We supply handling equipment to machine builders, who fit it into their own loading and packing cells.
They ask us for a floor-standing six-axis industrial robot arm for 16 kg, delivered with a five-finger hand for light work.

1. Volume: 500 arms a year.
2. Payload: 16 kg, its centre 150 mm ahead of the tool flange.
3. Reach: the wrist centre gets 1,450 mm from the vertical axis, both at shoulder height and when the hand picks off the floor pointing straight down. No dead sector around the base.
4. Speed: 140°/s on the three main axes, 280°/s on wrist roll and bend, 500°/s at the flange.
5. Repeatability: ±0.1 mm.
6. The wrist bends 110° either way. The hand's cable must not wind up, however the wrist turns.
7. The hand grips objects of 2 kg, 50 to 100 mm across. It must come off, because many cells use their own tools: flange to ISO 9409-1-50-4-M6.
8. Existing floor plates have three M16 threads, equally spaced on a 486 mm circle, and two 12 mm locating pins on 424 mm, in line with two of the threads. Arm and hand together: 275 kg at most.
9. Our separate cabinet supplies 400 V motor power and 24 V. All site plugs sit at the base.
10. Workshop air with dust and occasional coolant splashes. No water may collect in the arm.
11. If power fails, the arm stays where it is and the hand keeps its grip. If control fails at full speed, axes with limited travel are caught mechanically; parts spent in doing so may be replaced.
12. Gear oil is changed with the arm on its floor plate.
13. Cost to build: 18,000 euros without the cabinet.
14. Our machining and assembly shop builds it. Tooling for any one piece stays under 20,000 euros, and we have no certified welders.

**Design reasoning**

**Where the weight hangs**

The worst static case is the arm stretched out level with 16 kg on it. I start with the lengths. A shoulder on the vertical axis would need the whole 1,450 mm from the two links. I set it 285 mm forward and 635 mm up instead. That shortens the lever of payload and wrist, 29 kg together, and saves 29 × 9.81 × 0.285 = 81 N m at the shoulder. The links are 680 and 670 mm. At 1,450 mm the elbow is still bent by more than 50°, well away from the straight position, where the arm can't move outward.

Next, the three wrist motors. At 3.6 kg each they could sit at the wrist, which would be simple. Behind the elbow they hang about 0.9 m further back, and 10.8 × 9.81 × 0.9 = 95 N m comes off both shoulder and elbow. I put them there and accept shafts through the forearm.

With estimated masses of 23 kg for the link arm, 35 for the forearm with its drives and 13 for the wrist, the shoulder holds 77 + 233 + 172 + 260 = about 740 N m. A 9.5 N m motor through 119 to 1 gives 1,130 N m before losses; I rate the axis at 950. Its speed is 3,100 / 119 × 6 = 156°/s.

Axis 1 carries no gravity load and could take another unit. The cost aim decides against that: the same motor and cycloidal reducer serve both axes, so we buy 1,000 equal sets a year. The elbow holds about 240 N m, against a reducer rated at 410.

**Castings, and one iron one**

The tooling limit rules out die casting for the large bodies, and without certified welders I don't want fabricated ones. Milling the link arm from solid would start with a block of about 77 kg, and its closed hollow couldn't be cut. So column, link arm, forearm, wrist body and tilt housing are sand cast in A356 and milled at their seats. The link arm has 8 mm walls, the forearm 5.

The base doesn't move, so its weight costs no motor torque. It is ductile iron, which suits the stop track in its rim. Its foot is a rounded triangle that follows the three floor bolts.

**Three drives through one neck**

The forearm holds three shafts, one inside the other: a tube of 28 mm for roll, one of 18 mm for bend, and an 8 mm shaft for the flange. The middle motor drives the inner shaft through a bellows coupling. The others stand 112.5 mm above and 85 mm below, and drive the tubes through toothed belts, 22 teeth to 22. The elbow's input shaft must cross these tubes, so the elbow axis lies 32 mm above the forearm's. That leaves 32 − 14 − 11 = 7 mm between them.

The payload loads the bend axis with 16 × 9.81 × 0.308 = 48 N m, and the fork's own weight brings it to about 52. Roll sees the same with the wrist bent square. Both use one size of strain wave reducer, 80 to 1, rated at 63 N m. The flange has 50 to 1 and 25 N m, so 16 kg may hang 159 mm off its axis. All three motors are equal, again for cost.

Two mitre pairs turn the drives at the wrist centre, and a third pair in the fork's nose turns the flange drive forward again. They run in oil, in two sealed chambers. Rolling the wrist also turns the bend and flange drives, which the controller must correct.

**More than a turn, and how it ends**

No dead sector means more than 360° on axis 1, which a fixed stop can't allow. A lug under the turntable therefore pushes a loose stop along a track in the base's rim, up to the track's end. The controller allows ±185°, and the stop acts at ±187°.

The stop is an arc of polyurethane between two steel shoes. I estimate 640 J at full speed, taken in 85 mm with 16 kN at the end. At 236 mm radius that is 3.8 kN m, or 6.6 kN on each of four 10 mm dowels in the turntable. The push itself adds 4 kN, so the dowel nearest the lug takes 10.6 kN. A motor that still pushes, with up to 1,800 N m, isn't in this; over those 85 mm it adds 650 J.

On axis 2 a lug with four buffers meets two posts on the column, with an estimated 52 kN at 158 mm. Those 8.2 kN m pull a single floor bolt with 8.2 / 0.364 = 23 kN, against a proof load of 91 kN for M16 in class 8.8.

**Cables**

The harness rolls round the pedestal inside the base, then crosses shoulder and elbow in two hoses that stay wider than R90. No motor cable crosses the wrist. A lead through the wrist's middle has no room beside the shafts, so the hand's lead runs outside. It passes roll and flange in slip rings, and bend as a retractile coil.

**Five fingers on one screw**

Five small motors would let each finger move alone, but cost and weight speak for one. A stepper's lead screw pulls a spider, and five links swing five bell-crank fingers. The pads open to about 119 mm and close to about 38.

At 220 N on the spider each link gets 44 N along the screw. On a 100 mm object, the weakest place in the range, that leaves about 14.6 N at each pad. Five pads hold 2 kg with a friction coefficient of 19.6 / 73 = 0.27, which dry rubber exceeds, but rubber wet with coolant may not. The screw's lead angle is about 5°, so it locks without current if the thread's friction is above 0.09. Greased brass on steel lies little higher.

**Putting it together, and opening it again**

The base comes first, with its stop and harness, then the column with reducer 1, bolted from below. Motors, link arm and forearm follow. The two inner shafts slide in from the front as one cartridge, and the finished wrist goes over them.

The belts are led on through two 50 mm windows in the forearm, while their motors stand 3 mm inward in slots. Motor 1 stands in an open well that drains through an arch, and a weep hole empties the space below it. The oil of axis 1 leaves through a hose to a valve low in the base's wall.

**Check against the brief**

The model doesn't yet have the changes called for under Hand, Dust and splashes, Standing water and Runaway. The first two hold up the hand's release, the other two the arm's.

- Volume: the processes suit 500 a year.
- Payload: met by the static torques above, on estimated masses.
- Reach: met, 1,636 mm at shoulder height and about 1,600 with the fingertips on the floor. All directions: met, ±185°.
- Speed: met by the drive ratings, 156, 330 and 615°/s.
- Repeatability: to be tested.
- Wrist: met, ±130°. Cable: met, by slip rings on roll and flange.
- Hand: object size met for parts with a flat end, gripped within about 25 mm of that end; missed for balls, which meet the lead screw or the fingers' inner edges before the pads get safely past their middle. The fingers must grow until the pads stand more than 50 mm ahead of the screw, with inner edges that clear a 100 mm ball. The grip on 2 kg is met for a still, dry object that hangs straight down; other poses and fast moves are to be tested. Longer fingers press less, so the screw needs a geared motor, and a longer hand base to hold it, worked out for twice the load on wet pads.
- Tool flange and floor plate: met, with four M6 on 50 mm, and 18 mm holes on 486 mm. Whether both floor pins enter their round holes, 367 mm apart, depends on the plates' tolerances, which we must ask for. The hand comes off by five M4 screws, then four M6. The pin that holds the hand's slip ring ends 2 mm ahead of the flange face, so it must be pulled for tools more than 100 mm across there.
- Mass: met at an estimated 236 kg, to be confirmed on the scale.
- Supply and plugs: met. All plugs sit on the base's connector box, and 30 poles give each of six motors three phases and a brake pair.
- Dust and splashes: the arm has gaskets, lip seals and drains; to be tested. Missed at the hand, whose driver board lies open through two holes in the hand base, of 12 and 8 mm. They need a grommet and a thin cap.
- Standing water: missed in four places. The stop's track is a closed trough, the deck drains into a base that its foot shuts all round, the shoulder housing has a hollow below motor 2, and the link arm takes in splashes where the harness leaves it. The track needs a hole down through the rim, the foot a notch across its underside, the housing a hole at the hollow's lowest point, and the link arm one in each corner of its hollow.
- Power failure: every arm motor has a brake and the hand's screw should lock; brake holding, and the screw's under vibration, are to be tested.
- Runaway: stops of axes 1 and 2 to be worked out again with the motors still pushing, then tested; missed at elbow and bend. The elbow is the weak spot: its pads are only 6 mm thick and are crushed at full speed. So are the bend axis's, of 5 mm. Both axes need thicker pads, worked out from their energy, and stops that bear the force; this costs travel, of which the bend has 20° to spare. All buffers are renewed after such a hit.
- Oil change: met. The shoulder and the elbow drain through the lower of two plugs in their reducers' flanges, each wrist chamber through a plug below.
- Cost: not costed; the parts list must be priced before release. Shared motors and reducers, sand castings and the single hand motor serve it.
- Tooling and labour: none of our own pieces is die-cast or welded; pattern prices are still to come.

One trade-off remains for service. Turntable cover and column, belt case and tilt housing, and each finger's plates are reamed together, so they're replaced as sets.

design.py (build123d, millimetres) builds the pieces and their assembly, and ends with product, the parts list, where each made piece names the folder of its shop programs. Its other words: bodies: what moves as one, the first standing still; joins: how the copies of a body hold; joints: a tree, each at 0 in the pose drawn; stops: copies that meet at the end of a range; loops: pins that close a linkage; couples: gears, screws, belts and cables; followers: pushed along until they touch; cables: drawn only; order: each copy with the way it comes from, and how far; show: about six seconds of the product at work; stands: false if it is held, hung or bolted down; mounted: what a wall, door or bench holds; pushed: stays until it is moved on; yearly: how many are made in a year; spec: the ratings, loads, sizes and flows of such a product; drives: what moves each axis; tools: tool points with their payload; unit: two parts of one bought reducer or screw; tolerances: datums, sizes and fits that matter, by piece. Part 1 of 5:

FILE: design.py
"""Six-axis industrial arm for 16 kg, with a five-finger hand."""

import math
from bisect import bisect
from dataclasses import dataclass, replace
from functools import cache
from itertools import accumulate

from build123d import *


# ---------------------------------------------------------------- kinds of feature

PITCH = {3: 0.5, 4: 0.7, 5: 0.8, 6: 1, 8: 1.25, 10: 1.5, 12: 1.75}
CLEARANCE = {3: 3.4, 4: 4.5, 5: 5.5, 6: 6.6, 8: 9, 10: 11}
COUNTERBORE = {3: 6.5, 4: 8, 5: 10, 6: 11, 8: 15, 10: 18}
CAP_HEAD = {3: (5.5, 2.5), 4: (7, 3), 5: (8.5, 4), 6: (10, 5), 8: (13, 6), 10: (16, 8)}  # ISO 4762: head, key
TAPER_PLUG = {8: 8, 16: 10}  # DIN 906: length
WAYS = {"+X": (1, 0, 0), "-X": (-1, 0, 0), "+Y": (0, 1, 0), "-Y": (0, -1, 0), "+Z": (0, 0, 1), "-Z": (0, 0, -1)}
UP = (Align.CENTER, Align.CENTER, Align.MIN)
DOWN = (Align.CENTER, Align.CENTER, Align.MAX)
DRAFT = 1.5
SLOPE = math.tan(math.radians(DRAFT))
LEAD_IN = 0.5
EDGE_BREAK = 0.3  # on cut edges that a hand meets; the programs cut it
SPOT_FACE = 1.5  # under a head on a cast face
DRILL_POINT = 1 / math.tan(math.radians(118 / 2))


def facing(way, x=0, y=0, z=0, turn=0):
    """A face at x, y, z that looks that way. Its own x is the piece's x, or z if it looks along x."""
    plane = Plane((x, y, z), WAYS["+Z" if "X" in way else "+X"], WAYS[way])
    return Plane(plane.location * Rot(0, 0, turn))


def polar(radius, angle, x=0, y=0):
    return x + radius * math.cos(math.radians(angle)), y + radius * math.sin(math.radians(angle))


def ring(pcd, count, start=0):
    return tuple(polar(pcd / 2, start + 360 * k / count) for k in range(count))


def grid(wide, high, x=0, y=0):
    return tuple((x + i * wide / 2, y + j * high / 2) for i in (-1, 1) for j in (-1, 1))


def behind(plane):
    """The same face, seen from its other side."""
    return Plane(plane.origin, plane.x_dir, -plane.z_dir)


def radial(plane, radius, angle):
    """A face that looks outward from a round about the plane's normal; its own x is that normal."""
    return Plane(plane.location * Plane(polar(radius, angle), (0, 0, 1), polar(1, angle)).location)


@dataclass(frozen=True)
class Holes:
    """Equal holes that go into a face: "drill", "tap", "ream", "mill", or "bore" for a seat with a lead-in."""
    plane: Plane
    d: float
    depth: float
    kind: str = "drill"
    spots: tuple = ((0, 0),)
    through: bool = False
    sink: tuple = None  # counterbore: diameter, depth
    fine: float = 0  # a thread's pitch, if it isn't the coarse one
    pointed: bool = False  # it ends in the drill's point

    @property
    def pitch(self):
        return (self.fine or PITCH[self.d]) if self.kind == "tap" else 0

    def raised(self, by):
        """The same holes, begun so far over their face."""
        return replace(self, plane=self.plane.offset(by), depth=self.depth + by)


@dataclass(frozen=True)
class Screws:
    """A screwed joint. plane: the tapped face; grip: from there to the heads; sink: depth of the counterbores."""
    plane: Plane
    spots: tuple
    size: int
    length: int
    grip: float
    sink: float = 0
    standard: str = "ISO4762"

    def tapped(self, plane=None, through=0):
        depth = through or math.ceil(self.length - self.grip + 1.5 * PITCH[self.size])
        return Holes(plane or self.plane, self.size, depth, "tap", self.spots, bool(through))

    def clear(self, plane=None, thick=0):
        sink = (COUNTERBORE[self.size], self.sink) if self.sink and not thick else None
        thick = thick or self.grip + self.sink
        return Holes((plane or self.plane).offset(thick), CLEARANCE[self.size], thick, "drill", self.spots, True, sink)

    def places(self, frame):
        return [frame * self.plane.location * Pos(x, y, self.grip) for x, y in self.spots]


@dataclass(frozen=True)
class Dowels:
    """Pins across a joint. plane: the face that they are driven into, by half their length."""
    plane: Plane
    spots: tuple
    d: int
    length: int

    def tight(self, plane=None):
        return Holes(plane or self.plane, self.d, self.length / 2, "ream", self.spots)

    def free(self, plane=None, through=0):
        spots = tuple((x, -y) for x, y in self.spots)
        return Holes(behind(plane or self.plane), self.d + 0.03, through or self.length / 2, "ream", spots, bool(through))

    def places(self, frame):
        return [frame * self.plane.location * Pos(x, y, -self.length / 2) for x, y in self.spots]


@dataclass(frozen=True)
class Clip:
    """A band clamp whose foot lies on z = 0; what it holds runs along x, over the origin."""
    bore: float
    width: float
    screws: Screws  # their grip is the band's thickness

    @property
    def middle(self):
        return self.bore / 2 + self.screws.grip


@dataclass(frozen=True)
class Buffer:
    """A round polyurethane stop buffer on a stud."""
    d: int
    height: int
    size: int
    stud: int
    grams: int

    def tapped(self, seat):
        return Holes(seat, self.size, self.stud + 1, "tap")


@dataclass(frozen=True)
class Turned:
    """A piece about z that begins at start; outside and inside are steps of (diameter, up to z)."""
    start: float
    outside: tuple
    inside: tuple = ()
    edge: float = LEAD_IN
    nose: float = 0  # a longer lead-in on the outside of its end

    @property
    def end(self):
        return self.outside[-1][1]

    def line(self, inner=False):
        """The corners (radius, z) along the outside or the inside, with the edges broken."""
        steps, out = (self.inside or ((0, self.end),), -1) if inner else (self.outside, 1)
        corners, z = [], self.start
        for k, (d, to) in enumerate(steps):
            for at, way, beside in ((z, 1, k - 1), (to, -1, k + 1)):
                rise = out * (d - steps[beside][0]) / 2 if 0 <= beside < len(steps) else 9
                edge = self.edge if d and rise >= 1.4 else 0
                if self.nose and at == self.end and not inner:
                    edge = self.nose
                corners += [(d / 2 - out * edge, at), (d / 2, at + way * edge)][::way] if edge else [(d / 2, at)]
            z = to
        return corners


@dataclass(frozen=True)
class Motor:
    """A servo motor; its flange lies on z = 0 and its shaft points up."""
    name: str
    side: float
    corner: float  # diameter over the corners
    seams: tuple  # where stator, brake, resolver, end cap and its lid finish
    tail: float  # side of the end cap
    cap: tuple  # boss on the end: diameter, height; and the same of the button on it
    spigot: float
    shaft: tuple  # diameter, length
    key: tuple  # DIN 6885 A: width, height over the shaft, from z, to z
    socket: float  # behind the flange
    screws: Screws
    grams: tuple  # stator, brake, resolver, rotor, bearing
    bearing: int


@dataclass(frozen=True)
class Reducer:
    """A sealed reducer with its own output bearing; its flange seats on z = 0 and its output looks up."""
    name: str
    case: Turned
    output: Turned
    shaft: Turned
    flange: float
    case_screws: Screws
    output_screws: Screws
    dowel: Dowels  # clocks the output
    grams: tuple  # case, output, input, inner ring, outer ring, seal
    bearing: tuple  # bore, diameter, width, z
    seal: tuple  # likewise
    ports: tuple = ()  # angles of the oil plugs
    pad: tuple = ()  # raised on the flange: radii, angles, height


@dataclass(frozen=True)
class Mitre:
    """A mitre gear whose apex is the origin and whose hub points up."""
    name: str
    module: float
    face: float
    hub: tuple  # corners (radius, z) behind the teeth
    bore: float
    flat: float  # from the axis
    screw: Holes  # for a set screw that is as long as it is thick
    grams: int
    seat: tuple = ()  # for a bearing, from the toothed end: diameter, up to z


# ---------------------------------------------------------------- axes

SHOULDER_X, SHOULDER_Z = 285, 635
LINK_LENGTH = 680
ELBOW_RISE = 32  # axis 3 over axis 4
FOREARM_LENGTH = 670
FLANGE_X = 158
SWIVEL, LIFT, FOLD, TWIST, BEND, SPIN = -4, 139.2, 139.8, -28, -3.5, -6
SWIVEL_LIMIT, LIFT_LIMITS, OVERRUN = 185, (155, -35), 2  # the buffers stand so far behind the controller's limits

BASE = Location()
COLUMN = Rot(0, 0, SWIVEL)
LINK = COLUMN * Pos(SHOULDER_X, 0, SHOULDER_Z) * Rot(0, -LIFT, 0)
FORE = LINK * Pos(LINK_LENGTH, 0, 0) * Rot(0, FOLD, 0) * Pos(0, 0, -ELBOW_RISE)
ROLL = FORE * Pos(FOREARM_LENGTH, 0, 0) * Rot(TWIST, 0, 0)
TILT = ROLL * Rot(0, BEND, 0)
HAND = TILT * facing("+X", FLANGE_X, turn=90 + SPIN).location

# ---------------------------------------------------------------- motors, reducers, gears

MAIN_MOTOR = Motor("AC servo motor 150, 400 V 3 kW 3100 rpm 9.5 N m, with 24 V brake, resolver and winding thermistor", 150, 182, (140, 176, 200, 217), 150, (30, 18, 20, 0), 130, (28, 45), (8, 3, 17, 42), 70,
                   Screws(Plane.XY, ring(160, 4, 45), 10, 25, 13), (9300, 1700, 500, 3800, 115), 6006)
ELBOW_MOTOR = Motor("AC servo motor 90, 400 V 1.5 kW 3100 rpm 4.6 N m, with 24 V brake, resolver and winding thermistor", 90, 116, (125, 160, 188, 200), 76, (8, 2, 4, 0), 70, (19, 40), (6, 2.5, 8, 30), 30,
                    Screws(Plane.XY, ring(100, 4, 45), 6, 20, 10), (3550, 700, 250, 1350, 70), 6004)
WRIST_MOTOR = Motor("AC servo motor 75, 400 V 0.8 kW 5200 rpm 1.5 N m, shaft end tapped M5, with 24 V brake, resolver and winding thermistor", 75, 98, (96, 130, 154, 186, 192), 75, (58, 6, 8, 2), 60, (14, 30), (5, 2, 7, 23), 26,
                    Screws(Plane.XY, ring(85, 4, 45), 5, 16, 8), (2200, 450, 200, 700, 30), 6002)
SHAFT_SHOULDER, SHAFT_TIGHT, DOWEL_TIGHT = 5, 0.015, 0.012  # a motor's shaft and a dowel are m6
PIN_POSITION = 0.03  # the zone in which each of two dowel holes far apart lies
DIAMOND_HEAD, DIAMOND_UNDER = (0.4, 0.7), 0.01  # a diamond pin's head is g6, and cut to a rhombus of these half diagonals, in diameters
DIAMOND_NECK = 0.9, 0.1  # diameter and width of the relief under the head, in diameters
MOTOR_FLUTE = 2, 1  # width and depth of the two grooves along each side

# A reducer's dowel is a diamond pin: it is driven into the mating link and slides into the output, so that no press loads the bearings
MAIN_REDUCER = Reducer("cycloidal reducer 252, 119 to 1, 1100 N m, with angular-contact output bearings and lip seal",
                       Turned(-45, ((189.9, -12), (185.3, -8), (189.9, 0), (252, 18), (170, 31)), ((56.1, -38), (176, -10), (164, 12), (156, 24), (150.1, 31)), 1),
                       Turned(-36.5, ((175, -25), (120, -23), (175, -10.5), (163.9, 11.9), (155, 23.5), (150, 33), (67.97, 39)), ((66.1, -10.9), (56.1, 20), (0, 39))),
                       Turned(-45, ((56, -37.9), (66, -11), (56, 19.5)), ((28.02, -10), (0, 19.5))), 18,
                       Screws(Plane.XY, ring(230, 24), 6, 30, 18), Screws(Plane.XY.offset(33), ring(100, 14), 10, 35, 20), Dowels(facing("-Z", z=33), ring(132, 1, -90), 8, 20),
                       (9450, 7200, 900, 300, 690, 45), (140, 164, 22, -10), (150, 162, 6, 25), (97.5, 247.5))
ELBOW_REDUCER = Reducer("cycloidal reducer 192, 119 to 1, 410 N m, with angular-contact output bearings and lip seal",
                        Turned(-42, ((149.9, -12), (145.3, -8), (149.9, 0), (192, 20), (140, 26)), ((44.1, -36), (138, -10), (130, 10), (124, 20), (120.1, 26)), 1),
                        Turned(-35.5, ((137, -24), (96, -22), (137, -10.5), (129.9, 9.9), (123, 19.5), (120, 28), (67.97, 34)), ((52.1, -10.9), (44.1, 15), (0, 34))),
                        Turned(-42, ((44, -35.9), (52, -11), (44, 14.5)), ((19.02, -12), (0, 14.5))), 20,
                        Screws(Plane.XY, ring(174, 14, 12), 6, 25, 14, 6), Screws(Plane.XY.offset(28), ring(86, 14), 8, 50, 37, 8), Dowels(facing("-Z", z=28), ring(106, 1, -90), 6, 16),
                        (4700, 3300, 450, 180, 410, 30), (110, 130, 20, -10), (120, 132, 5, 21), (102, 230.6), ((76, 95), (24, 51), 3))
BEND_REDUCER = Reducer("strain wave reducer, short hollow unit 25, 80 to 1, 63 N m, with crossed roller bearing",
                       Turned(-22, ((89.97, 0), (115, 9), (90, 20)), ((35.1, -17), (64, 2), (82, 15), (76.1, 20))),
                       Turned(-16.5, ((63, 2.1), (81.9, 14.9), (76, 21)), ((61, 2.1), (35.1, 18), (40, 21)), 0.3),
                       Turned(-24, ((35, -16.9), (60, 2), (35, 17)), ((25.02, 17),)), 9,
                       Screws(Plane.XY, ring(102, 12, 15), 4, 16, 9), Screws(Plane.XY.offset(21), ring(57, 12, 15), 4, 12, 5), Dowels(facing("-Z", z=21), ring(57, 1), 4, 8),
                       (1200, 300, 200, 50, 125, 8), (66, 82, 12, 2.5), (76, 84, 4, 16))
FLANGE_REDUCER = Reducer("strain wave reducer, unit 20 with input shaft, 50 to 1, 25 N m, with crossed roller bearing",
                         Turned(-18, ((69.97, 0), (92, 9), (75, 20)), ((14.1, -14), (52, 2), (68, 15), (60.1, 20))),
                         Turned(-13.5, ((51, 2.1), (67.9, 14.9), (60, 21), (31.48, 24)), ((49, 2.1), (14.1, 8), (0, 24)), 0.3),
                         Turned(-32, ((8, -20), (14, -12), (48, -4), (14, 7.5)), (), 0.3), 9,
                         Screws(Plane.XY, ring(83.5, 12, 15), 4, 16, 9), Screws(Plane.XY.offset(21), ring(46, 8, 22.5), 4, 16, 9, 6), Dowels(facing("-Z", z=21), ring(46, 1, 180), 4, 8),
                         (620, 170, 80, 40, 90, 6), (54, 68, 12, 2.5), (60, 68, 4, 16))

O_RING_Z = -10
FILLER = Holes(facing("-Z", *polar(85, 11), MAIN_REDUCER.case.start), 10, 10)  # in a main reducer's back, reached along its motor
OIL_DRAIN = Holes(facing("+Z", z=MAIN_REDUCER.output.end), 10, 19)  # in the middle of its output, the lowest point of axis 1

MITRE_TEETH = 24
HUB_FLAT = 11.8  # on the large gear's hub, the roll tube and the hollow reducers
LARGE_MITRE = Mitre("mitre gear, module 1.5, 24 teeth, case hardened, bore 17 with flat, recess 19, tapped M4", 1.5, 6, ((15.5, 20.5), (15.5, 23), (12.49, 23), (12.49, 43), (10, 43), (10, 44)), 17.02, 7.8,
                    Holes(facing("-X", -13, 0, 37), 4, 5.5, "tap", through=True), 74, (18.99, 28))  # its screw draws flat on flat
SMALL_MITRE = Mitre("mitre gear, module 1, 24 teeth, case hardened, bore 8 with flat, tapped M3", 1, 4.5, ((10, 14), (7, 14), (7, 21), (4.6, 21), (4.6, 22)), 8.02, 3.5,
                    Holes(facing("+X", 7, 0, 17.5), 3, 3.5, "tap", through=True), 17)

# Outstretched with 16 kg at full speed, rotors included, axis 1 brings 640 J to its stop and axis 2 550 J.
# Their buffers, of 95 Shore A, take that in 85 mm with 16 kN and in 21 mm with 52 kN. Buffers are renewed after a hit at full speed.
SHOULDER_BUFFER, ELBOW_BUFFER, WRIST_BUFFER = Buffer(40, 45, 8, 10, 85), Buffer(25, 6, 6, 8, 11), Buffer(15, 5, 4, 6, 3)

# ---------------------------------------------------------------- base

BARREL_R = 215
RIM_R, RIM_Z, RIM_TOP = 265, 356, 391
FOOT_R, FOOT_FLAT, FOOT_WAIST, FOOT_EDGE, FOOT_TOP = 261, 106, 223, 18, 35
FOOT_ANGLES = (30, 150, 270)
FOOT_SEAT_R, FOOT_SEAT_D, FOOT_SEAT_Z = 271, 90, 10
FLOOR_BOLTS = Holes(facing("-Z"), 18, FOOT_SEAT_Z, "drill", tuple(polar(243, -a) for a in FOOT_ANGLES), True)
FLOOR_PINS = Holes(facing("-Z"), 12, 12, "ream", tuple(polar(212, -a) for a in FOOT_ANGLES[:2]))  # for the floor plate's two locating pins
DECK_Z, DECK_THICK, PEDESTAL_Z, PEDESTAL_R = 100, 10, 317, 85
HUB_BORE = 68
BASE_ROOM = ((0, -1), (185, -1), (185, 16, 4), (207, 26, 10), (207, DECK_Z - DECK_THICK, 10), (116, DECK_Z - DECK_THICK, 10), (74, 297, 8), (0, 297))
LOOP_ROOM = ((0, PEDESTAL_Z), (PEDESTAL_R, PEDESTAL_Z), (PEDESTAL_R + 1, 290, 30), (124, DECK_Z, 10), (207, DECK_Z, 8), (207, 367, 7), (256, 367, 6), (256, 392), (0, 392))
DECK_DRAINS = Holes(facing("-Z", z=DECK_Z - DECK_THICK), 9, DECK_THICK, spots=ring(300, 4), through=True)
DRAIN_VALVE = Holes(radial(Plane.XY.offset(55), BARREL_R, 55), 10, 8.5, "tap", through=True)  # for the oil of axis 1
BARB, OIL_HOSE_D = 15, 12
RIM_NOTCH = Holes(facing("+Z", *polar(RIM_R + 9, 168), RIM_TOP), 22, RIM_TOP - RIM_Z, "mill", through=True)
RIM_THREAD = Holes(radial(Plane.XY.offset(RIM_Z + 6), RIM_R - 2, 168), 5, 8, "tap")
# Axis 1 turns more than once round: a lug under the turntable drags a stop along a track in the rim, up to the track's end.
# The stop is an arc of polyurethane with a steel shoe bonded to each end; the track leaves the arc room to swell
TRACK_R, TRACK_WIDTH, TRACK_CORNER, TRACK_MIDDLE, TRACK_FLOOR, TRACK_TOP = 236, 38, 5, 90, 366, 377
DRAG_THICK, DRAG_PLAY = 25, 0.3
DRAG_ARC, DRAG_SHOE, DRAG_LUG = 45, 8, 12  # degrees
DRAG_HALF = DRAG_ARC / 2 + DRAG_SHOE
DRAG_TRAVEL = SWIVEL_LIMIT + OVERRUN - 180 + DRAG_HALF + DRAG_LUG / 2
TRACK_ENDS = [TRACK_MIDDLE + side * (DRAG_TRAVEL + DRAG_HALF) for side in (-1, 1)]
TRACK_PAD = (212, 257), (TRACK_ENDS[0] - 8, TRACK_ENDS[1] + 8)
PEDESTAL_SCREWS = replace(MAIN_REDUCER.output_screws, plane=facing("-Z", z=PEDESTAL_Z))
PEDESTAL_DOWEL = replace(MAIN_REDUCER.dowel, plane=behind(PEDESTAL_SCREWS.plane))
PEDESTAL_BORE = Holes(facing("+Z", z=PEDESTAL_Z), HUB_BORE, PEDESTAL_SCREWS.grip, "bore", through=True)
PAD_Y, PAD_Z, PAD_SIZE, PAD_WINDOW = 225, 190, (190, 150), (140, 100)
BOX_Y, BOX_WALL, BOX_BLEND = 305, 6, 4
BOX_CORNERS = ((-134, 2), (134, 2), (134, 108), (219, 108), (219, 272), (134, 272), (134, 301), (-134, 301), (-134, 272), (-219, 272), (-219, 108), (-134, 108))
# A sleeve on each screw sets the gap in which the box's gaskets, of closed-cell foam, are squeezed by a third; they are drawn free
BOX_SHEET, BOX_GASKET, BOX_GAP, BOX_BOSS, GASKET_SLEEVE = 4, 3, 2, 14, (4.3, 7)
BOX_FRONT = BOX_Y + BOX_GAP + BOX_SHEET
PANEL_BACK, PANEL_FRONT = BOX_FRONT + BOX_GAP, BOX_FRONT + BOX_GAP + BOX_SHEET
BOX_SCREWS = Screws(facing("+Y", 0, PAD_Y, PAD_Z), grid(166, 126), 8, 20, 7)
BOX_DOWELS = Dowels(BOX_SCREWS.plane, ((-83, 30), (83, 30)), 6, 12)
BOX_COVER_SCREWS = Screws(facing("+Y", 0, BOX_Y), (*((x, -z) for x in (-123, 0, 123) for z in (13, 290)), *grid(416, 142, 0, -PAD_Z)), 4, 12, BOX_GAP + BOX_SHEET, standard="ISO7380")
BOX_DRAIN = Holes(facing("-Y", -100, PAD_Y, 16), 10, BOX_SCREWS.grip, "tap", through=True)
PANEL_SIZE, PANEL_WINDOW = (242, 183), (214, 155)
PANEL_SCREWS = Screws(facing("+Y", 0, BOX_FRONT, PAD_Z), tuple((114 * i, 84.5 * j) for i in (-1, 0, 1) for j in (-1, 0, 1) if i or j), 4, 10, BOX_GAP + BOX_SHEET, standard="ISO7380")
POWER_SOCKET = facing("+Y", 178, BOX_FRONT, 193), (62, 110)
TOOL_SOCKET = facing("+Y", 79, PANEL_FRONT, PAD_Z), (44, 140)
DATA_SOCKET = facing("+Y", -162, BOX_FRONT, 234, 45), (40, 40)
FITTINGS = ((8, 227), (23, 180), (-81, 132))
FITTING_D, EARTH_AT, SOCKET_FLANGE = 20, (0, 131), 4
EARTH_SCREW = Screws(facing("+Y", EARTH_AT[0], PANEL_FRONT, EARTH_AT[1]), ((0, 0),), 6, 12, 1)  # for the site's bonding lead alone
EARTH_STUDS, EARTH_STUD = [facing("-Y", x, PANEL_BACK, 245) for x in (-30, -55, -80)], (6, 16)  # one each for the supply's, the link arm's and the base's wire
BASE_EARTH = Screws(facing("+Y", -83, PAD_Y, PAD_Z), ((0, 0),), 6, 16, BOX_SCREWS.grip + EARTH_SCREW.grip)
POINTER_HOLE = Holes(facing("+Z", 110, 288, 301), 6, 10, "tap")
POINTER_D, POINTER_TIP, POINTER_HEIGHT, POINTER_STUD = 24, 5, 85, 9
POINTER_BOSS = 18
BOARD_SIZE, BOARD_THICK, BOARD_Z, STANDOFF = (150, 90), 1.6, 69, 10
BOARD_SOCKETS = tuple((22 * k - 55, 38) for k in range(6))  # for the resolvers
BOARD_INLET = -55, -38
BOARD_SCREWS = Screws(facing("-Y", 0, BOX_FRONT - STANDOFF, BOARD_Z), grid(140, 70), 3, 6, BOARD_THICK)

# ---------------------------------------------------------------- column

SEAT_1 = facing("-Z", z=PEDESTAL_Z + 33)
SEAT_2 = facing("-Y", SHOULDER_X, -102, SHOULDER_Z)
MOTOR_WALL = 47, 62  # behind a main reducer's seat
MOTOR_1 = facing("-Z", z=SEAT_1.origin.Z + MOTOR_WALL[1], turn=-90)
MOTOR_2 = facing("-Y", SHOULDER_X, SEAT_2.origin.Y + MOTOR_WALL[1], SHOULDER_Z, -68)
WELL_D, COLUMN_WALL = 186, 10
DISC_R, DISC_Z, DISC_TOP = 273, 393, 402
COLUMN_FOOT_R, COLUMN_FOOT_Z = 156, 384
TRUNK = (DISC_TOP - 4, 105, 116), (740, 121, 525)  # height, radius about axis 1, middle of the nose
TRUNK_NOSE = 60
HOUSING = ((126, -102), (129, -85), (135, 0), (129, 95), (126, 115))  # radius, y
HOUSING_RELIEF = (90, 119), (-82, 112), (-32, 100)  # radii, angles and y of the room round motor 2
WELL_END = 230, 735  # x and z where the well's core ends over the housing, a wall's thickness short of that room
NEAR_RIM = ((-150, 556), (0, 577), (150, 660))
FAR_RIM = ((-160, 572), (0, 658), (215, 728))
RIM_LIP, RIB = 12, 11
FAR_RIBS = (((-195, 513), (0, 570), (215, 636)), ((-228, 446), (0, 479), (245, 549)))
RIB_REACH = 165
FAR_CREASE = ((52, 404), (95, 503), (147, 587))  # where the well meets the front of the trunk
NEAR_RIB = ((-130, 524), (-65, 495), (10, 464))
EAR_X, EAR_Z, EAR_R, EAR_Y, EAR_HOLE = -157, 525, 40, (40, 66), 20
HOOD_WAY = 40  # from the hood to the plug of motor 1
DOME_WAY = 81, 440, (54, 42)  # x, z and size of the harness's way in from the dome
DRAIN = 6, 30  # x, width and height; its sill is the well's lowest place
WELL_PLUG = Holes(Plane(behind(SEAT_1).location * Pos(FILLER.plane.origin.X, -FILLER.plane.origin.Y, MOTOR_WALL[1])), 16, MOTOR_WALL[1] - MOTOR_WALL[0], "tap", through=True, fine=1.5)  # shuts the way to the filler
WEEP_ANGLE, WEEP_FALL = 52.5, 28
WEEP_SPOT = Holes(Plane(radial(Plane.XY.offset(378), 128, WEEP_ANGLE).location * Rot(0, -WEEP_FALL, 0)), 6, 4)  # a square start for the drill
WEEP_HOLE = Holes(WEEP_SPOT.plane.offset(-WEEP_SPOT.depth), 4, 36, pointed=True)  # from the room between motor 1 and its reducer
CASE_SCREWS_1 = replace(MAIN_REDUCER.case_screws, plane=SEAT_1)
CASE_SCREWS_2 = replace(MAIN_REDUCER.case_screws, plane=SEAT_2, length=35, grip=22, sink=6)
HOUSING_SPOTS = Holes(facing("+Y", SHOULDER_X, HOUSING[-1][1], SHOULDER_Z), 16, SPOT_FACE, "mill", ring(208, 2, 90))
HOUSING_PLUGS = Holes(HOUSING_SPOTS.plane.offset(-SPOT_FACE), 10, 11, "tap", HOUSING_SPOTS.spots)
HOUSING_TOP = facing("-Y", SHOULDER_X, -85, SHOULDER_Z)
HOUSING_THREADS = [Holes(radial(HOUSING_TOP, HOUSING[1][0] + 0.3, a), 6, 7, "tap") for a in (66, 82)]  # for a user's hose bracket
# The shoulder's stops: a lug on the link arm has two buffers on each flank, and the column has a post for each pair
LUG_ANGLE, LUG_HALF, LUG_TIP = -2, 27, -51  # the buffers' faces lie LUG_HALF degrees from the lug's middle
LUG_FLANK, LUG_TAIL, LUG_BUFFERS = (134, 181), (200, 16), (158, (-117, -73))  # radii; radius and half width; radius and y
POST_OUTLINE, POST_TIP = ((118, 0), (178, 0), (178, 22), (108, 57)), -137  # radius, and depth behind its face
POST_ROOT, RIM_RELIEF = 130, ((133, 186), (140, 186))  # the posts clear the reducer, and the near rim the lug
DISC_SCREWS = Screws(facing("-Z", z=COLUMN_FOOT_Z), ring(284, 8, 22.5), 6, 16, 8)
DISC_DOWELS = Dowels(DISC_SCREWS.plane, ring(284, 4), 10, 20)  # they take the drag stop's torque
DISC_LUG = 2, 14  # its room in the drag stop's track, and its height
ZERO_HOLE, ZERO_TAB = Holes(facing("+Z", -POINTER_HOLE.plane.origin.Y, POINTER_HOLE.plane.origin.X, DISC_TOP), POINTER_TIP, DISC_TOP - DISC_Z, "ream", through=True), 26  # over the pointer at zero
DISC_PADS, DISC_PAD_D, DISC_PAD_HEIGHT = (-107, -90, -72, 72, 109), 42, 6
DISC_NOSE, DISC_TAIL, DISC_TAIL_WIDE = 284, -318, 110
DISC_WAYS = ((-192, 0, 40), (38, -198, 52))  # x, y, diameter
HOOD_FRONT, HOOD_BACK, HOOD_TOP, HOOD_HALF, HOOD_WALL, HOOD_FOOT = -119, -305, 579, 37, 4, 6
HOOD_CHIN = 12, 480  # below the ribs it reaches so much nearer to the column, up to that height
HOOD_SCREWS = Screws(facing("+Z", z=DISC_TOP), grid(60, 92, -262), 5, 12, HOOD_FOOT - SPOT_FACE, SPOT_FACE)
HOOD_HOLES = replace(HOOD_SCREWS.clear(), sink=(13, SPOT_FACE))
DOME_AT, DOME_R, DOME_HEIGHT, DOME_BACK = (51, -165), 85, 78, -118
DOME_SCREWS = Screws(facing("+Z", *DOME_AT, DISC_TOP), ((34, -50), (60, 22)), 8, 40, 32, 45)
DOME_POCKET, DOME_ARCH = 25, (12, 50, 60)  # the arch at its back: x, width, height
RING_BORE, RING_THICK = 171, 10
RING_ARCS, RING_ARC_R, RING_ARC_HEIGHT = ((2, 60), (220, 275)), (91, 107), 4
RING_EARS, RING_EAR_R = (34, 126, 214, 306), 10

# ---------------------------------------------------------------- link arm

LINK_SEAT, LINK_BACK, LINK_PARTING, LINK_FLOOR, LINK_WALL = 135, 140, 148, 180, 8  # from the arm's middle plane
LINK_HUB_FRONT, LINK_FRONT = 186, 232
LINK_HUBS, LINK_HALF, LINK_WAIST, LINK_LEAN, LINK_EDGE = (92, 82), 85, 110, 19, 14
LINK_RAMPS = 20, 215, 495, 660
LINK_RIM = 90, 187, 9  # of the shoulder hub: radius, front, edge
LINK_HOLLOW = 122, 568
LUG_BACKING = 196, 24  # up to that x the back is so thick
LINK_PADS = (0, 150), (LINK_LENGTH, 124)  # x, diameter
LINK_RECESSES = ((0, 61, 66, 42), (LINK_LENGTH - 55, 42, LINK_LENGTH, 60))  # two circles each: x, radius
LINK_WAYS, LINK_WAY = [facing("+Y", x, -LINK_BACK, z) for x, z in ((245, -30), (420, 20))], (58, 40, 19)  # for the harness
EDGE_STRIP = 2, 3  # its back and its lips
SHOULDER_SCREWS = replace(MAIN_REDUCER.output_screws, plane=facing("-Y", 0, -LINK_SEAT), length=50, grip=35, sink=10)
ELBOW_SCREWS = replace(ELBOW_REDUCER.output_screws, plane=facing("-Y", LINK_LENGTH, -LINK_SEAT))
SHOULDER_DOWEL, ELBOW_DOWEL = replace(MAIN_REDUCER.dowel, plane=behind(SHOULDER_SCREWS.plane)), replace(ELBOW_REDUCER.dowel, plane=behind(ELBOW_SCREWS.plane))
LINK_EARTH = replace(EARTH_SCREW, plane=facing("+Y", 505, 3 - LINK_BACK, 20, -90))
LINK_BORES = Holes(facing("+Y", 0, -LINK_SEAT), HUB_BORE, LINK_FLOOR - LINK_SEAT, "bore", ((0, 0), (LINK_LENGTH, 0)), True)
LINK_LUG = (108, 134), (173, 201), 107  # radii and angles about the elbow, and its tip
HUB_CAP = Turned(-8, ((HUB_BORE + 0.09, 0), (70, 1)), ((62, -2), (0, 1)), 0.3)
CLAMP_PLATE, CLAMP_Y, CLAMPS_AT = (30, 52, 3), 234, (204, 510)  # plates cover the seats for a user's hose clamps
CLAMP_SCREWS = Screws(facing("-Y", 0, -CLAMP_Y), ((0, -17), (0, 17)), 5, 10, CLAMP_PLATE[2], standard="ISO7380")

# ---------------------------------------------------------------- forearm

FORE_REAR, FORE_NECK, FORE_FRONT, FORE_WALL = -127, 348, 394, 5
FORE_ROWS = ((FORE_REAR + 4, -122, 150, -54, 54, 6, 0), (0, -99, 119, -64, 64, 5, 0), (110, -75, 91, -62, 62, 3.6, 0), (230, -58, 68, -57, 57, 2.5, 0), (305, -54, 59, -55, 55, 2.1, 0), (FORE_NECK + 6, -54, 56, -54, 54, 2, 0))
FORE_FLANGE = 112, 276, 20, 14  # width, height, corner, middle
FORE_MOUTH = 76, 250, 26
FORE_FLARE = ((57, FORE_NECK), (63, 364), (76, 373), (78, 375), (78, FORE_FRONT))
BULKHEAD = -65, -46, 52  # from x, to x, height
FORE_KEEL, FORE_KEEL_THICK = ((106, -72), (74, -108, 14), (40, -89)), 20
# A window over each motor pulley: the belts are led on, gauged and looked at through them, and the lower one lets a key at the pulleys' set screws
WINDOW_D, WINDOWS = 50, [Plane(Pos(x, 0, z) * Rot(0, lean, 0)) for x, z, lean in ((-60, 134.2, 14), (-76, -113.3, 169.5))]
WINDOW_PLUG = Turned(-7, ((WINDOW_D + 3, -5.5), (WINDOW_D + 0.6, 0), (WINDOW_D + 6, 1.5)), ((WINDOW_D - 6, -1), (0, 1.5)))
SEAT_3 = facing("-Y", 0, -107, ELBOW_RISE)
ELBOW_BARREL_R = 96
DIAMOND = (97, 58), (70, 100)  # half diagonal and y, at its foot and at the motor
DIAMOND_WALL = 11  # under the motor
MOTOR_3 = facing("-Y", 0, DIAMOND[1][1], ELBOW_RISE, 225)
CASE_SCREWS_3 = replace(ELBOW_REDUCER.case_screws, plane=SEAT_3)
FORE_BOSSES = ((-109, 21, 152), (42, 25, 148), (95, 12, 98), (246, 26, 71))  # x, diameter, top
FORE_PAD = 320, (38, 30, 6), 68  # x, size, top
STOP_THICK, STOP_ANGLE = 25, 38
STOP_POST, STOP_WEB = 30, ((88, -1), (108, 3), (111, 33), (92, 61), (72, 54))
STOP_OUTLINE = ((99, 0), (136, 0), (136, 17), (114, 27), (109, 42), (122, 62), polar(136, STOP_ANGLE), polar(99, STOP_ANGLE), (96, 33))  # about the elbow
STOP_SCREWS = Screws(SEAT_3, ((97, 53), (110, 12)), 10, 40, STOP_THICK - 6, 6)
STOP_DOWEL = Dowels(SEAT_3, ((104, 33),), 6, 16)
BUFFER_R = 123
PLATE_BACK, PLATE_STEP, PLATE_STEP_Z = -146, -136, -44  # the rear wall is a plate of its own, so that the belts go in
MOTOR_4, MOTOR_5, MOTOR_6 = facing("+X", PLATE_STEP, 0, -85), facing("+X", PLATE_BACK, 0, 112.5), facing("+X", PLATE_BACK)
PLATE_SCREWS = Screws(facing("-X", FORE_REAR), tuple((z, y) for z in (-105, -20, 56, 132) for y in (-47, 47)), 5, 12, 4, FORE_REAR - PLATE_BACK - 4)
PLATE_DOWELS = Dowels(PLATE_SCREWS.plane, ((-62, -47), (94, 47)), 6, 12)
# Motors 4 and 5 slide in slots: inward to take their belts, then outward under a pull of 120 N while their screws are tightened
SLIDE_IN, SLIDE_OUT, SLIDE_PLAY, SLIDE_WEB = 3, 1.5, 0.2, 3
MOTOR_NUT, NUT_POCKET = (5, 8, 4.7), 16  # the pocket's length; its sides keep the nut from turning
ROLL_BEARING = -58  # its seat is 0.5 deeper than the ring, which moves up as the forearm warms
TUBE_SEAT = (Holes(facing("-X", BULKHEAD[0]), 42, ROLL_BEARING - BULKHEAD[0], "mill"), Holes(facing("-X", ROLL_BEARING), 36.99, 7.5, "bore"),
             Holes(facing("-X", ROLL_BEARING + 7.5), 33, 4.5, "mill", through=True))
COLLAR_SEAT = Holes(facing("+X", FORE_FRONT), 110, 6, "bore")
SEAT_4 = facing("+X", 446)
COLLAR = Turned(FORE_FRONT - 4, ((109.9, FORE_FRONT), (153, 458)), ((100, 420), (90, SEAT_4.origin.X), (118, 458)), 1)
COLLAR_SCREWS = Screws(facing("+X", FORE_FRONT), ring(141, 16, 11.25), 5, 75, 64)
CASE_SCREWS_4 = replace(BEND_REDUCER.case_screws, plane=SEAT_4)
# The ring between collar and roll flange is a slip ring for the hand's lead; a pin on its rotor stands in the flange
ROLL_STATOR = Turned(-2.5, ((118.03, 0), (127, 5.4), (96, 7.5), (100, 9)), ((112, 1.5), (92, 9)), 0.3)
ROLL_ROTOR = Turned(5.5, ((127, 9),), ((96.1, 7.4), (100.1, 9)), 0.3)
ROLL_INLET, ROLL_OUTLET, ROLL_ROTOR_PIN = (82, 0, -12), (69, 4, 21), (52, 4)  # its sockets; the pin's radius and size

# ---------------------------------------------------------------- shafts, pulleys and belts

# The motor alone locates the elbow shaft: its shoulder and its tip both stand 2 clear of the reducer's eccentric shaft
ELBOW_SHAFT = Turned(SHAFT_SHOULDER, ((32, 46), (22, 163), (19, 193)), ((ELBOW_MOTOR.shaft[0], 41), (0, 193)))  # shrunk over the key at 150 C, so that no force passes the motor's bearings
ELBOW_SHAFT_FLAT, ELBOW_KEYWAY = (8, 163.5, 193), (ELBOW_SHAFT.start, ELBOW_MOTOR.key[3] + 1)
ROLL_TUBE = Turned(-79, ((25.01, ROLL_BEARING + 7), (28, 421.5), (25, 455)), ((20, 455),), 0.3)
# The bend tube is two lengths pressed together, with a needle bearing at the joint; that lifts the flange shaft's whirling speed to over 7000 rpm.
BEND_JOINT = 240
BEND_TUBE = Turned(BEND_JOINT, ((18, 467), (17.01, 473), (16.9, 615), (17.01, 641)), ((15, 260), (11.98, 272), (11, 609), (11.98, 641)), 0.3)
REAR_BEND_TUBE = Turned(-103, ((17.01, -100.1), (16.2, -99), (17.01, -80), (18, BEND_JOINT), (15.03, 259.5)), ((11.98, -72), (11, 259.5)), 0.3)
FLANGE_SHAFT = Turned(-115, ((8, 660),), (), 0.3)
NEEDLE_BEARING = 8.02, 12, 12  # HK0812 2RS, greased for life
NEEDLE_BEARINGS = REAR_BEND_TUBE.inside[0][1] - NEEDLE_BEARING[2], BEND_TUBE.inside[0][1], BEND_TUBE.inside[2][1]
# A 698 in the large gear carries the small gear, 30 before the last needle bearing: 108 N and 1 minute of slope at rated torque, 29000 h at full speed.
GEAR_BEARING = FOREARM_LENGTH - LARGE_MITRE.seat[1]
SHAFT_FLAT = 4.5
ROLL_TUBE_FLAT, BEND_TUBE_FLAT = (HUB_FLAT, 422.5, ROLL_TUBE.end), (LARGE_MITRE.flat, 626.5, BEND_TUBE.end)  # from the axis, from z, to z
FLANGE_SHAFT_FLAT = SMALL_MITRE.flat, 648.5, FLANGE_SHAFT.end
COUPLING = Turned(PLATE_BACK + SHAFT_SHOULDER, ((32, -131), *((25 + 5 * (k % 2), -129 + 2 * k) for k in range(6)), (25, -115), (32, -104)), ((14.02, -131), (22, -115), (8, -104)), 0.3)
COUPLING_SCREWS, COUPLING_SCREW_R = (-136, -109), 11
ACCESS_THREAD = Holes(facing("+Y", COUPLING_SCREWS[0], FORE_FLANGE[0] / 2, COUPLING_SCREW_R), 10, 10, "tap")  # a key reaches the coupling's rear screw through it
ACCESS_WAY = Holes(ACCESS_THREAD.plane, 8.5, 31, through=True)
BELT_PITCH, BELT_WIDTH, BELT_BACK, BELT_LAND, BELT_TOOTH = 5, 9, 1.1, 0.57, (1.3, 1.9)  # HTD 5M; a tooth's radius and height
GROOVE = 1.6, 2.2  # radius and depth
ARM_TEETH, WRIST_TEETH, PULLEY_FACE, ARM_PULLEY_RIM, PULLEY_NOSE = 22, 20, 11, 40, 2
ARM_PULLEY_D, WRIST_PULLEY_D = (round(n * BELT_PITCH / math.pi - 2 * BELT_LAND, 2) for n in (ARM_TEETH, WRIST_TEETH))
BEND_BELT_X, ROLL_BELT_X = -99, -85  # where the pulleys' teeth begin
PULLEY_WEB = 5
PULLEY_SCREW = Screws(Plane.XY.offset(WRIST_MOTOR.shaft[1]), ((0, 0),), 5, 16, PULLEY_WEB + 0.5)  # clamps a motor's pulley against the shaft's shoulder, with 6 kN
PULLEY_SEAT = WRIST_MOTOR.shaft[1] - SHAFT_SHOULDER + PULLEY_SCREW.grip - PULLEY_WEB
PULLEY_KEYWAY = WRIST_MOTOR.key[3] - SHAFT_SHOULDER + 1
LONG_MOTOR_PULLEY, MOTOR_PULLEY = (
    Turned(start, ((26, -1.5), (ARM_PULLEY_RIM, 0), (ARM_PULLEY_D, PULLEY_FACE + PULLEY_NOSE)),
           ((14.02, start + PULLEY_SEAT), (0, start + PULLEY_SEAT + PULLEY_WEB), (14, PULLEY_FACE + PULLEY_NOSE)), 0.3, PULLEY_NOSE)
    for start in (PLATE_STEP + SHAFT_SHOULDER - ROLL_BELT_X, PLATE_BACK + SHAFT_SHOULDER - BEND_BELT_X))
BEND_PULLEY = Turned(0, ((ARM_PULLEY_D, PULLEY_FACE), (ARM_PULLEY_RIM, 12.5), (20, 14)), ((17.02, 14),), 0.3)  # the keyway opens the collar that meets the bearing
ROLL_PULLEY = Turned(0, ((ARM_PULLEY_D, PULLEY_FACE), (ARM_PULLEY_RIM, 12.5), (34, 26), (28, 27)), ((25.99, 5), (25.02, 27)), 0.3)
# DIN 6885-3, the low form, for the tubes' walls; a set screw opposite each key clamps the steel hub. The flanks bear 37 MPa at peak torque.
KEY_WIDTH, KEY_HEIGHT, KEY_LENGTH, KEY_SUNK, KEY_WAY = 5, 3, 12, 1.5, 1.7
ROLL_KEY, BEND_KEY = (25, -65), (17, -92)  # diameter, z
ROLL_KEYWAY = 13.7, ROLL_PULLEY.end
HUB_SCREW = 4
ROLL_PULLEY_THREAD, BEND_PULLEY_THREAD = (Holes(facing("-X", -17, 0, z), HUB_SCREW, depth, "tap", through=True) for z, depth in ((16, 5), (5.5, 9)))
CROSS_SHAFT = Turned(-27, ((6.005, -22), (8, -9.5), (9.995, 99)), (), 0.3)  # the foot bearing locates it; the belt case's bearing slides on, h6
NOSE_SHAFT = Turned(10, ((8, 22), (10.01, 30), (13, 62), (10.01, 99)), (), 0.3)
WRIST_PULLEY = Turned(-1.5, ((36, 0), (WRIST_PULLEY_D, PULLEY_FACE), (22, 19)), ((10.02, 19),), 0.3)
NOSE_SHAFT_X, WRIST_BELT_Y, WRIST_PULLEY_SCREW = 80, 80, 15
CROSS_SHAFT_FLATS = (SMALL_MITRE.flat, -22, -10.5), (SHAFT_FLAT, 90, CROSS_SHAFT.end)
NOSE_SHAFT_FLATS = (SMALL_MITRE.flat, NOSE_SHAFT.start, 21.5), (SHAFT_FLAT, 90, NOSE_SHAFT.end)
PULLEY_RIM = Turned(PULLEY_FACE, ((36, 12.5),), ((21.93, 12.5),), 0)
# A sealed bearing on an eccentric presses on the flange belt's back, and takes up 2 mm of its length either way.
IDLER_AT, IDLER_THROW, IDLER_FLATS, IDLER_HEAD, IDLER_BEARING = (NOSE_SHAFT_X / 2, 19.4), 3, 12, 4.5, 6002
IDLER_ECCENTRIC = Turned(0, ((18, 5), (15.01, 19)), (), 0.3)
IDLER_SCREW = Screws(Plane.XY, ((0, IDLER_THROW),), 5, 25, IDLER_ECCENTRIC.end)
SET_SCREW = 6
BEND_BEARINGS, NOSE_BEARINGS, TRUNNION_BEARING, CROSS_BEARING = (ROLL_BELT_X, 467, 621), (22, 62), 44, 66
BEARINGS = {696: (6, 15, 5), 698: (8, 19, 6), 6000: (10, 26, 8), 6002: (15, 32, 9), 6004: (20, 42, 12), 6006: (30, 55, 13), 6200: (10, 30, 9), 6800: (10, 19, 5), 6803: (17, 26, 5), 6805: (25, 37, 7)}

# ---------------------------------------------------------------- wrist

WRIST_REAR, WRIST_CONE, WRIST_R = -180, -149, 66.5
# The slip ring's rotor runs on its own bearing: the flange stands 1 clear of it, and takes it round by its pin in a radial slot
ROLL_RELIEF, ROTOR_SLOT = (80, -202), (6, ROLL_ROTOR_PIN[1] + 0.05, 4)  # diameter and x; length, width and depth
ROLL_FLANGE = Turned(-205.5, ((39.97, -203), ROLL_RELIEF, (127, WRIST_REAR), (79.97, WRIST_REAR + 4)), ((22, -203), (25.99, -198), (34, WRIST_REAR + 4)))
ROLL_SCREWS = replace(BEND_REDUCER.output_screws, plane=facing("+X", -203), length=25, grip=18, sink=9)
ROLL_DOWEL = replace(BEND_REDUCER.dowel, plane=behind(ROLL_SCREWS.plane))
# The mitre gears run in oil, ISO VG 150, in two chambers that are filled a third. The wrist body's is shut by an O-ring on the quill and by lip seals
# on bend tube, flange shaft and cross shaft; the tilt housing's by a lip seal on the nose shaft. Each has a filler above and a drain below
QUILL_SEAL, TUBE_SEAL, CASE_SEAL = (17, 23, 3), (8, 12, 3), (10, 14, 3)
QUILL_O_RING, QUILL_GROOVE, CASE_SEAL_Y = (36, 2), -55, 72
QUILL = Turned(-198, ((34.08, WRIST_REAR + 4), (42, -74), (39.95, QUILL_GROOVE - 1.3), (36.8, QUILL_GROOVE + 1.3), (39.95, -44)), ((20, -52.5), (QUILL_SEAL[1], -49), (25.99, -44)))
# Under its lip seal each shaft is induction hardened, then plunge ground: from z, to z
QUILL_SEAL_TRACK, CASE_SEAL_TRACK = ((z - 3, z + 6) for z in (FOREARM_LENGTH + QUILL.inside[0][1], CASE_SEAL_Y))
QUILL_LAND = Holes(facing("-X", -68), 40, 27, "bore", through=True)
WRIST_SCREWS = Screws(facing("+X", WRIST_REAR), ring(114, 4, 45), 8, 35, 23)

WRIST_DOWEL = Dowels(WRIST_SCREWS.plane, ring(106, 1, 180), 6, 12)
SCALLOP = 16, 85  # width and length, over each screw
SEAT_RELIEF = ((60, 0), (90, 15))
NECK_ROWS = ((WRIST_CONE - 3, -66, 66, -66, 66, 2, 0), (-125, -60, 64, -58, 58, 2, 0), (-100, -53, 61, -49, 49, 2, 0), (-70, -45, 56, -39, 39, 2.6, 0), (-45, -36, 48, -33, 33, 3, 0), (-12, -26, 40, -30, 30, 2.5, 0))
BELL = ((34, -58), (34, -50), (28, -36), (38, -10), (54, 20), (60, 40), (60, 47))  # radius, y
WRIST_ROOM = ((37, WRIST_REAR - 1), (37, -150), (42, -135), (35, -100), (17.5, -60), (17.5, -45), (21, -41), (21, 0))  # its cone leads the O-ring in
SEAT_5 = facing("+Y", 0, BELL[-1][1])
WRIST_SPIGOT = Holes(facing("-X", WRIST_REAR), 80, 6, "bore")
HUB_SEATS = Holes(SEAT_5, 90, 23, "bore"), Holes(SEAT_5.offset(-23), 46, 45, "bore"), Holes(SEAT_5.offset(-68), 14.99, 6, "bore"), Holes(SEAT_5.offset(-74), 12, 1, "mill")
TRUNNION_SEATS = Holes(facing("-Y", 0, BELL[0][1]), 37, 14, "bore"), Holes(facing("-Y", 0, BELL[0][1] + 14), 33, 2, "mill")
CASE_SCREWS_5 = replace(BEND_REDUCER.case_screws, plane=SEAT_5)
CHEEK_R, CHEEK_OUT, CHEEK_IN, CHEEK_EDGE = 58, -97, -66, 9
BRIDGE_IN, BRIDGE_OUT, NOSE_R, NOSE_BOSS_R = 79, 112, 46, 18
BRIDGE_RELIEF = (75, 19), (110, 46)  # clears the cone at 130 degrees by both castings' tolerance
BRIDGE_SLOPE = Vector(BRIDGE_RELIEF[1]) - Vector(BRIDGE_RELIEF[0])
BRIDGE_STOP = Vector(BRIDGE_RELIEF[0]) + BRIDGE_SLOPE.normalized() * 19  # a buffer on each slope meets the cone
BRIDGE_THREADS = [WRIST_BUFFER.tapped(Plane((BRIDGE_STOP.X, 0, side * BRIDGE_STOP.Y), (0, 1, 0), (-BRIDGE_SLOPE.Y, 0, side * BRIDGE_SLOPE.X))) for side in (1, -1)]
BELL_PORTS = [Holes(Plane((0, -2, side * 42.4), (1, 0, 0), (0, -0.57, side)), 8, 26, "tap", through=True, fine=1) for side in (1, -1)]
BRIDGE_PORTS = [Holes(Plane(stop.plane.location * Pos(11, side * 6)), 8, 24, "tap", fine=1) for stop, side in zip(BRIDGE_THREADS, (1, -1))]
CASE_Y, CASE_TOP, CASE_FLOOR = 68, 91, 8
CASE_OUTLINE, CASE_POCKET = (0, CHEEK_R, 70, 46), (0, 44, 77, 33)  # two circles each: x, radius
SEAT_6 = facing("+X", 122)
CASE_SCREWS_6 = replace(FLANGE_REDUCER.case_screws, plane=SEAT_6)
NOSE_SEATS = Holes(SEAT_6, 70, 19, "bore"), Holes(SEAT_6.offset(-19), 30, 23, "bore")
NOSE_SHAFT_SEATS = [Holes(facing("+Y", NOSE_SHAFT_X, y), d, depth, kind) for y, d, depth, kind in (
    (CASE_Y, 29.99, CASE_Y - NOSE_BEARINGS[1], "bore"), (NOSE_BEARINGS[1], 27, 31, "mill"), (31, 25.99, 45, "bore"))]  # the outer bearing is shut in between its shoulder and the belt case
TRUNNION = Turned(44.5, ((24.99, 59), (39.97, 92), (72, 97), (44, 100)), ((16, 88), (0, 100)))  # its journal is g6 and slides into the floating bearing
TRUNNION_SCREWS = Screws(facing("-Y", 0, -92), ring(58, 10, 90), 4, 12, 5)
CHEEK_SEATS = Holes(facing("-Y", 0, CHEEK_OUT), 74, 5, "bore"), Holes(TRUNNION_SCREWS.plane, 40, 32, "bore", through=True)
BEND_SCREWS = replace(BEND_REDUCER.output_screws, plane=facing("+Y", 0, CASE_Y), length=10, grip=4, sink=4)
BEND_DOWEL = replace(BEND_REDUCER.dowel, plane=behind(BEND_SCREWS.plane))
IDLER_SEAT = Plane(BEND_SCREWS.plane.location * Pos(*IDLER_AT, CASE_FLOOR) * Rot(0, 0, -90))
BRIDGE_SCREWS = Screws(BEND_SCREWS.plane, ((87, -21), (87, 21), (101, -11), (101, 11)), 5, 14, 3, 5)
BRIDGE_DOWELS = Dowels(BEND_SCREWS.plane, ((97, -21), (97, 21)), 6, 16)  # tight in belt case and tilt housing; they carry the torque of axis 5
CASE_PILOT = 39.97, 2.5  # centres the case on the reducer
CASE_SEATS = (Holes(facing("-Y", 0, CASE_Y - CASE_PILOT[1]), 18.99, 3 + CASE_PILOT[1], "bore"), Holes(facing("-Y", 0, CASE_Y + 3), CASE_SEAL[1], 4, "bore"),
              Holes(facing("-Y", NOSE_SHAFT_X, CASE_Y), 30, 3, "bore"), Holes(facing("-Y", NOSE_SHAFT_X, CASE_Y + 3), 25, 0.5, "mill"),
              Holes(facing("-Y", NOSE_SHAFT_X, CASE_Y + 3.5), CASE_SEAL[1], 3.5, "bore"),
              Holes(facing("-Y", 0, CASE_SEAL_Y + CASE_SEAL[2]), 12, 1, "mill", ((0, 0), (NOSE_SHAFT_X, 0)), True))
GASKET = 1  # the screws squeeze it by a fifth; it is drawn free
COVER_HEIGHT, COVER_ROUND, COVER_WALL = 22, 32, 5
COVER_PLUG = Holes(facing("+Z", 72, 0, COVER_HEIGHT), 10, COVER_WALL + 1, "tap", through=True)
COVER_SCREWS = Screws(facing("+Y", 0, CASE_TOP), ((-51, 0), (0, -51), (0, 51), (66, -40), (66, 40)), 4, 12, 4, 16)

# ISO 9409-1-50-4-M6; its register and its pin hole are 6 deep
TOOL_FLANGE = Turned(-15, ((75, -6), (62.98, 0)), ((31.5, 0),))
TOOL_SCREWS = Screws(Plane.XY, ring(50, 4, 45), 6, 16, 7)
TOOL_DOWEL, DOWEL_LENGTH, DOWEL_SUNK = ring(50, 1), 10, 6
FLANGE_SCREWS = replace(FLANGE_REDUCER.output_screws, plane=Plane.XY.offset(TOOL_FLANGE.start))
FLANGE_DOWEL = replace(FLANGE_REDUCER.dowel, plane=behind(FLANGE_SCREWS.plane))

# ---------------------------------------------------------------- hand

FINGERS = 5
FINGER_ANGLES = tuple(360 * k / FINGERS for k in range(FINGERS))
# The adapter's neck carries a slip ring for the hand's lead; a pin in the tilt housing keeps its stator from turning
ADAPTER = Turned(-3, ((70.02, 20), (88, 32)), ((63, 0), (0, TOOL_SCREWS.grip), (62, 24), (66, 32)))
HAND_ROTOR = Turned(ADAPTER.start, ((76, 20),), ((70, 20),), 0.3)
HAND_STATOR = Turned(ADAPTER.start, ((82, 2), (88, 19.5)), ((76.1, 19.5),))
STAY_PIN, STAY_LENGTH = Holes(facing("+X", BRIDGE_OUT, 54), 6, 12, "ream"), 60
LEAD_WAY = Holes(radial(Plane.XY.offset(13.5), 35.1, 216), 12, 5, through=True)  # the rotor's own lead and plug pass it
HAND_SOCKET = Holes(radial(Plane.XY.offset(11), 48, 30), 8, 6, "tap", fine=1)  # on the stator
HAND_PLUG, PLUG_ARM = Turned(-6, ((8, 0), (10, 7), (11, 18)), (), 0.3), (22, 12)  # the arm's length and height
HAND_SPACER = Turned(ADAPTER.end - 2, ((65.95, ADAPTER.end), (85, 46)), ((62, 46),))
HAND_BASE = Turned(HAND_SPACER.end, ((88, 85),), ((0, 50.5), (58, 85)))
POST_WIDTH, HAND_FLOOR = 9.6, 10
HAND_SCREWS = Screws(Plane.XY.offset(ADAPTER.end), ring(76, FINGERS, 36), 4, 30, 24)
SPACER_DOWEL = Dowels(HAND_SCREWS.plane, ring(76, 1, 72), 4, 8)
HAND_DOWELS = Dowels(Plane.XY.offset(HAND_BASE.start), ring(76, FINGERS)[:3:2], 4, 8)
HAND_WAY = Holes(facing("+Z", -27, 0, HAND_BASE.start + HAND_FLOOR), 12, HAND_FLOOR, "mill", through=True)  # for the grip motor's plug
DRIVER_D, DRIVER_FLAT = 58, -25  # the motor's lead passes the flat
DRIVER_INLET, DRIVER_OUTLET = polar(19, 216), (-21, 0)
DRIVER_SCREWS = Screws(facing("-Z", z=HAND_BASE.start), ring(48, 3), 3, 10, 5 + BOARD_THICK)
DRIVER_FACE = HAND_BASE.start - DRIVER_SCREWS.grip
PALM_TOP, PALM_R, LUG_R, LUG_TOP = 91, 27, (37, 47), 105
PALM_SCREWS = Screws(Plane.XY.offset(HAND_BASE.end), ring(66, FINGERS), 3, 12, PALM_TOP - HAND_BASE.end)
PALM_DOWELS = Dowels(PALM_SCREWS.plane, ring(80, FINGERS)[:3:2], 3, 8)
STEPPER_SIDE, STEPPER_LENGTH, STEPPER_PILOT, LEAD_SCREW_D, LEAD_SCREW_LENGTH, LEAD = 42.3, 34, 22, 8, 45, 2  # NEMA 17
STEPPER_SCREWS = Screws(PALM_SCREWS.plane, grid(31, 31), 3, 6, 2.8, 3.2)
REAR_SHAFT, GRIP_MAGNET = (5, 4.5), (6, 2.5)  # diameter and length; the driver board's angle sensor reads the magnet
STOP_WASHER = 4.3, 12, 1  # on the lead screw's end; the hand opens, and finds its zero, against it
END_SCREW = Screws(Plane.XY.offset(LEAD_SCREW_LENGTH), ((0, 0),), 4, 8, STOP_WASHER[2], standard="ISO7380")
SPIDER_Z, SPIDER_THICK, SPIDER_R, SPIDER_ARM, SPIDER_SLOT = 122, 8, 12, (23, 8), (12.5, 4.4)
NUT_FLANGE, NUT_BARREL = (22, 3.5), 10.2
NUT_SCREWS = Screws(facing("-Z", z=SPIDER_Z), ring(16, 4, 45), 3, 10, NUT_FLANGE[1])
PIVOT, CRANK_PIN, SPIDER_PIN = (42, 100), (25, 113), (19, 126)  # radius, z
PIN_D, CORE_THICK, CHEEK_THICK, LINK_THICK, LINK_WIDTH, PAD_THICK = 3, 10, 2, 4, 7, 2
FINGER_PINS = (59, 111), (71, 141)  # each finger is one rigid claw
FINGER_TIP = ((72, 120), (78, 138), (76, 158), (72, 160), (69, 156), (61, 141))
CHEEK_OUTLINE = ((43, 92), (58, 103), *FINGER_TIP, (48, 129), (36, 122), (21, 117), (20, 111))
CORE_OUTLINE = ((52, 109), (58, 103), *FINGER_TIP, (65, 127))
CHEEK_WINDOW = (54, 122), 15, 6, 50  # middle, length, width, angle
PIN_PLAY, PIN_TIGHT, PAD_LENGTH, GRIP_STROKE = 0.05, 0.02, 15, 15

# ---------------------------------------------------------------- mastering

# Axis 2: one pin passes through the link arm's lug into the housing.
# Axes 3 to 6: a gauge stands on two pins in one link, which keep it from swivelling; its third pin enters the other link only at the mastering angle.
GAUGE = {"column": Holes(radial(HOUSING_TOP, HOUSING[1][0] + 0.3, 97), 6, 10, "ream"),
         "lug": Holes(radial(facing("-Y", y=HOUSING_TOP.origin.Y), LUG_TAIL[0] + 1, LUG_ANGLE), 6, 63, "ream", through=True),
         **{name: Holes(plane, 4, 8, "ream", ((0, 0), *((x, 0) for x in second)), pointed=True) for name, (plane, *second) in {
             "elbow hub": [radial(facing("-Y", LINK_LENGTH, -152), 80, 0)], "forearm": [radial(SEAT_3.offset(-8), ELBOW_BARREL_R + 1.7, 102), -54],
             "collar": [radial(Plane.XY.offset(COLLAR.end - 8), COLLAR.outside[1][0] / 2, 0), -48], "roll flange": [radial(Plane.XY.offset(WRIST_REAR - 12), ROLL_FLANGE.outside[2][0] / 2, 0)],
             "wrist body": [radial(SEAT_5.offset(-4.5), BELL[-1][0], 240)], "belt case": [radial(BEND_SCREWS.plane.offset(4), CHEEK_R, 240), 15],
             "nose": [radial(SEAT_6.offset(-6), NOSE_R, 0)], "cheek": [facing("+Z", 0, -77, CHEEK_R)], "tool flange": [radial(Plane.XY.offset(-10), TOOL_FLANGE.outside[0][0] / 2, 0)]}.items()}}

# ---------------------------------------------------------------- harness

SIGNAL_D, EARTH_D, HARNESS_BEND, HOSE_BEND, RUBBER_TIGHT = 5, 4, 32, 115, 0.6
# for each motor: its cable's diameter, and the places of that cable and of the resolver's in the base's bundle; then the hand's lead and the earth wire
LANES = ((10, (4, -8), (-10.5, -5)), (10, (3, 2), (3.5, 9.5)), (8, (-5, -8.5), (-1.5, 11.5)), (7, (10.5, -2.5), (8.5, 8)), (7, (-9, 5.5), (-3, 6.5)), (7, (-5.5, -1), (11, 3.5)))
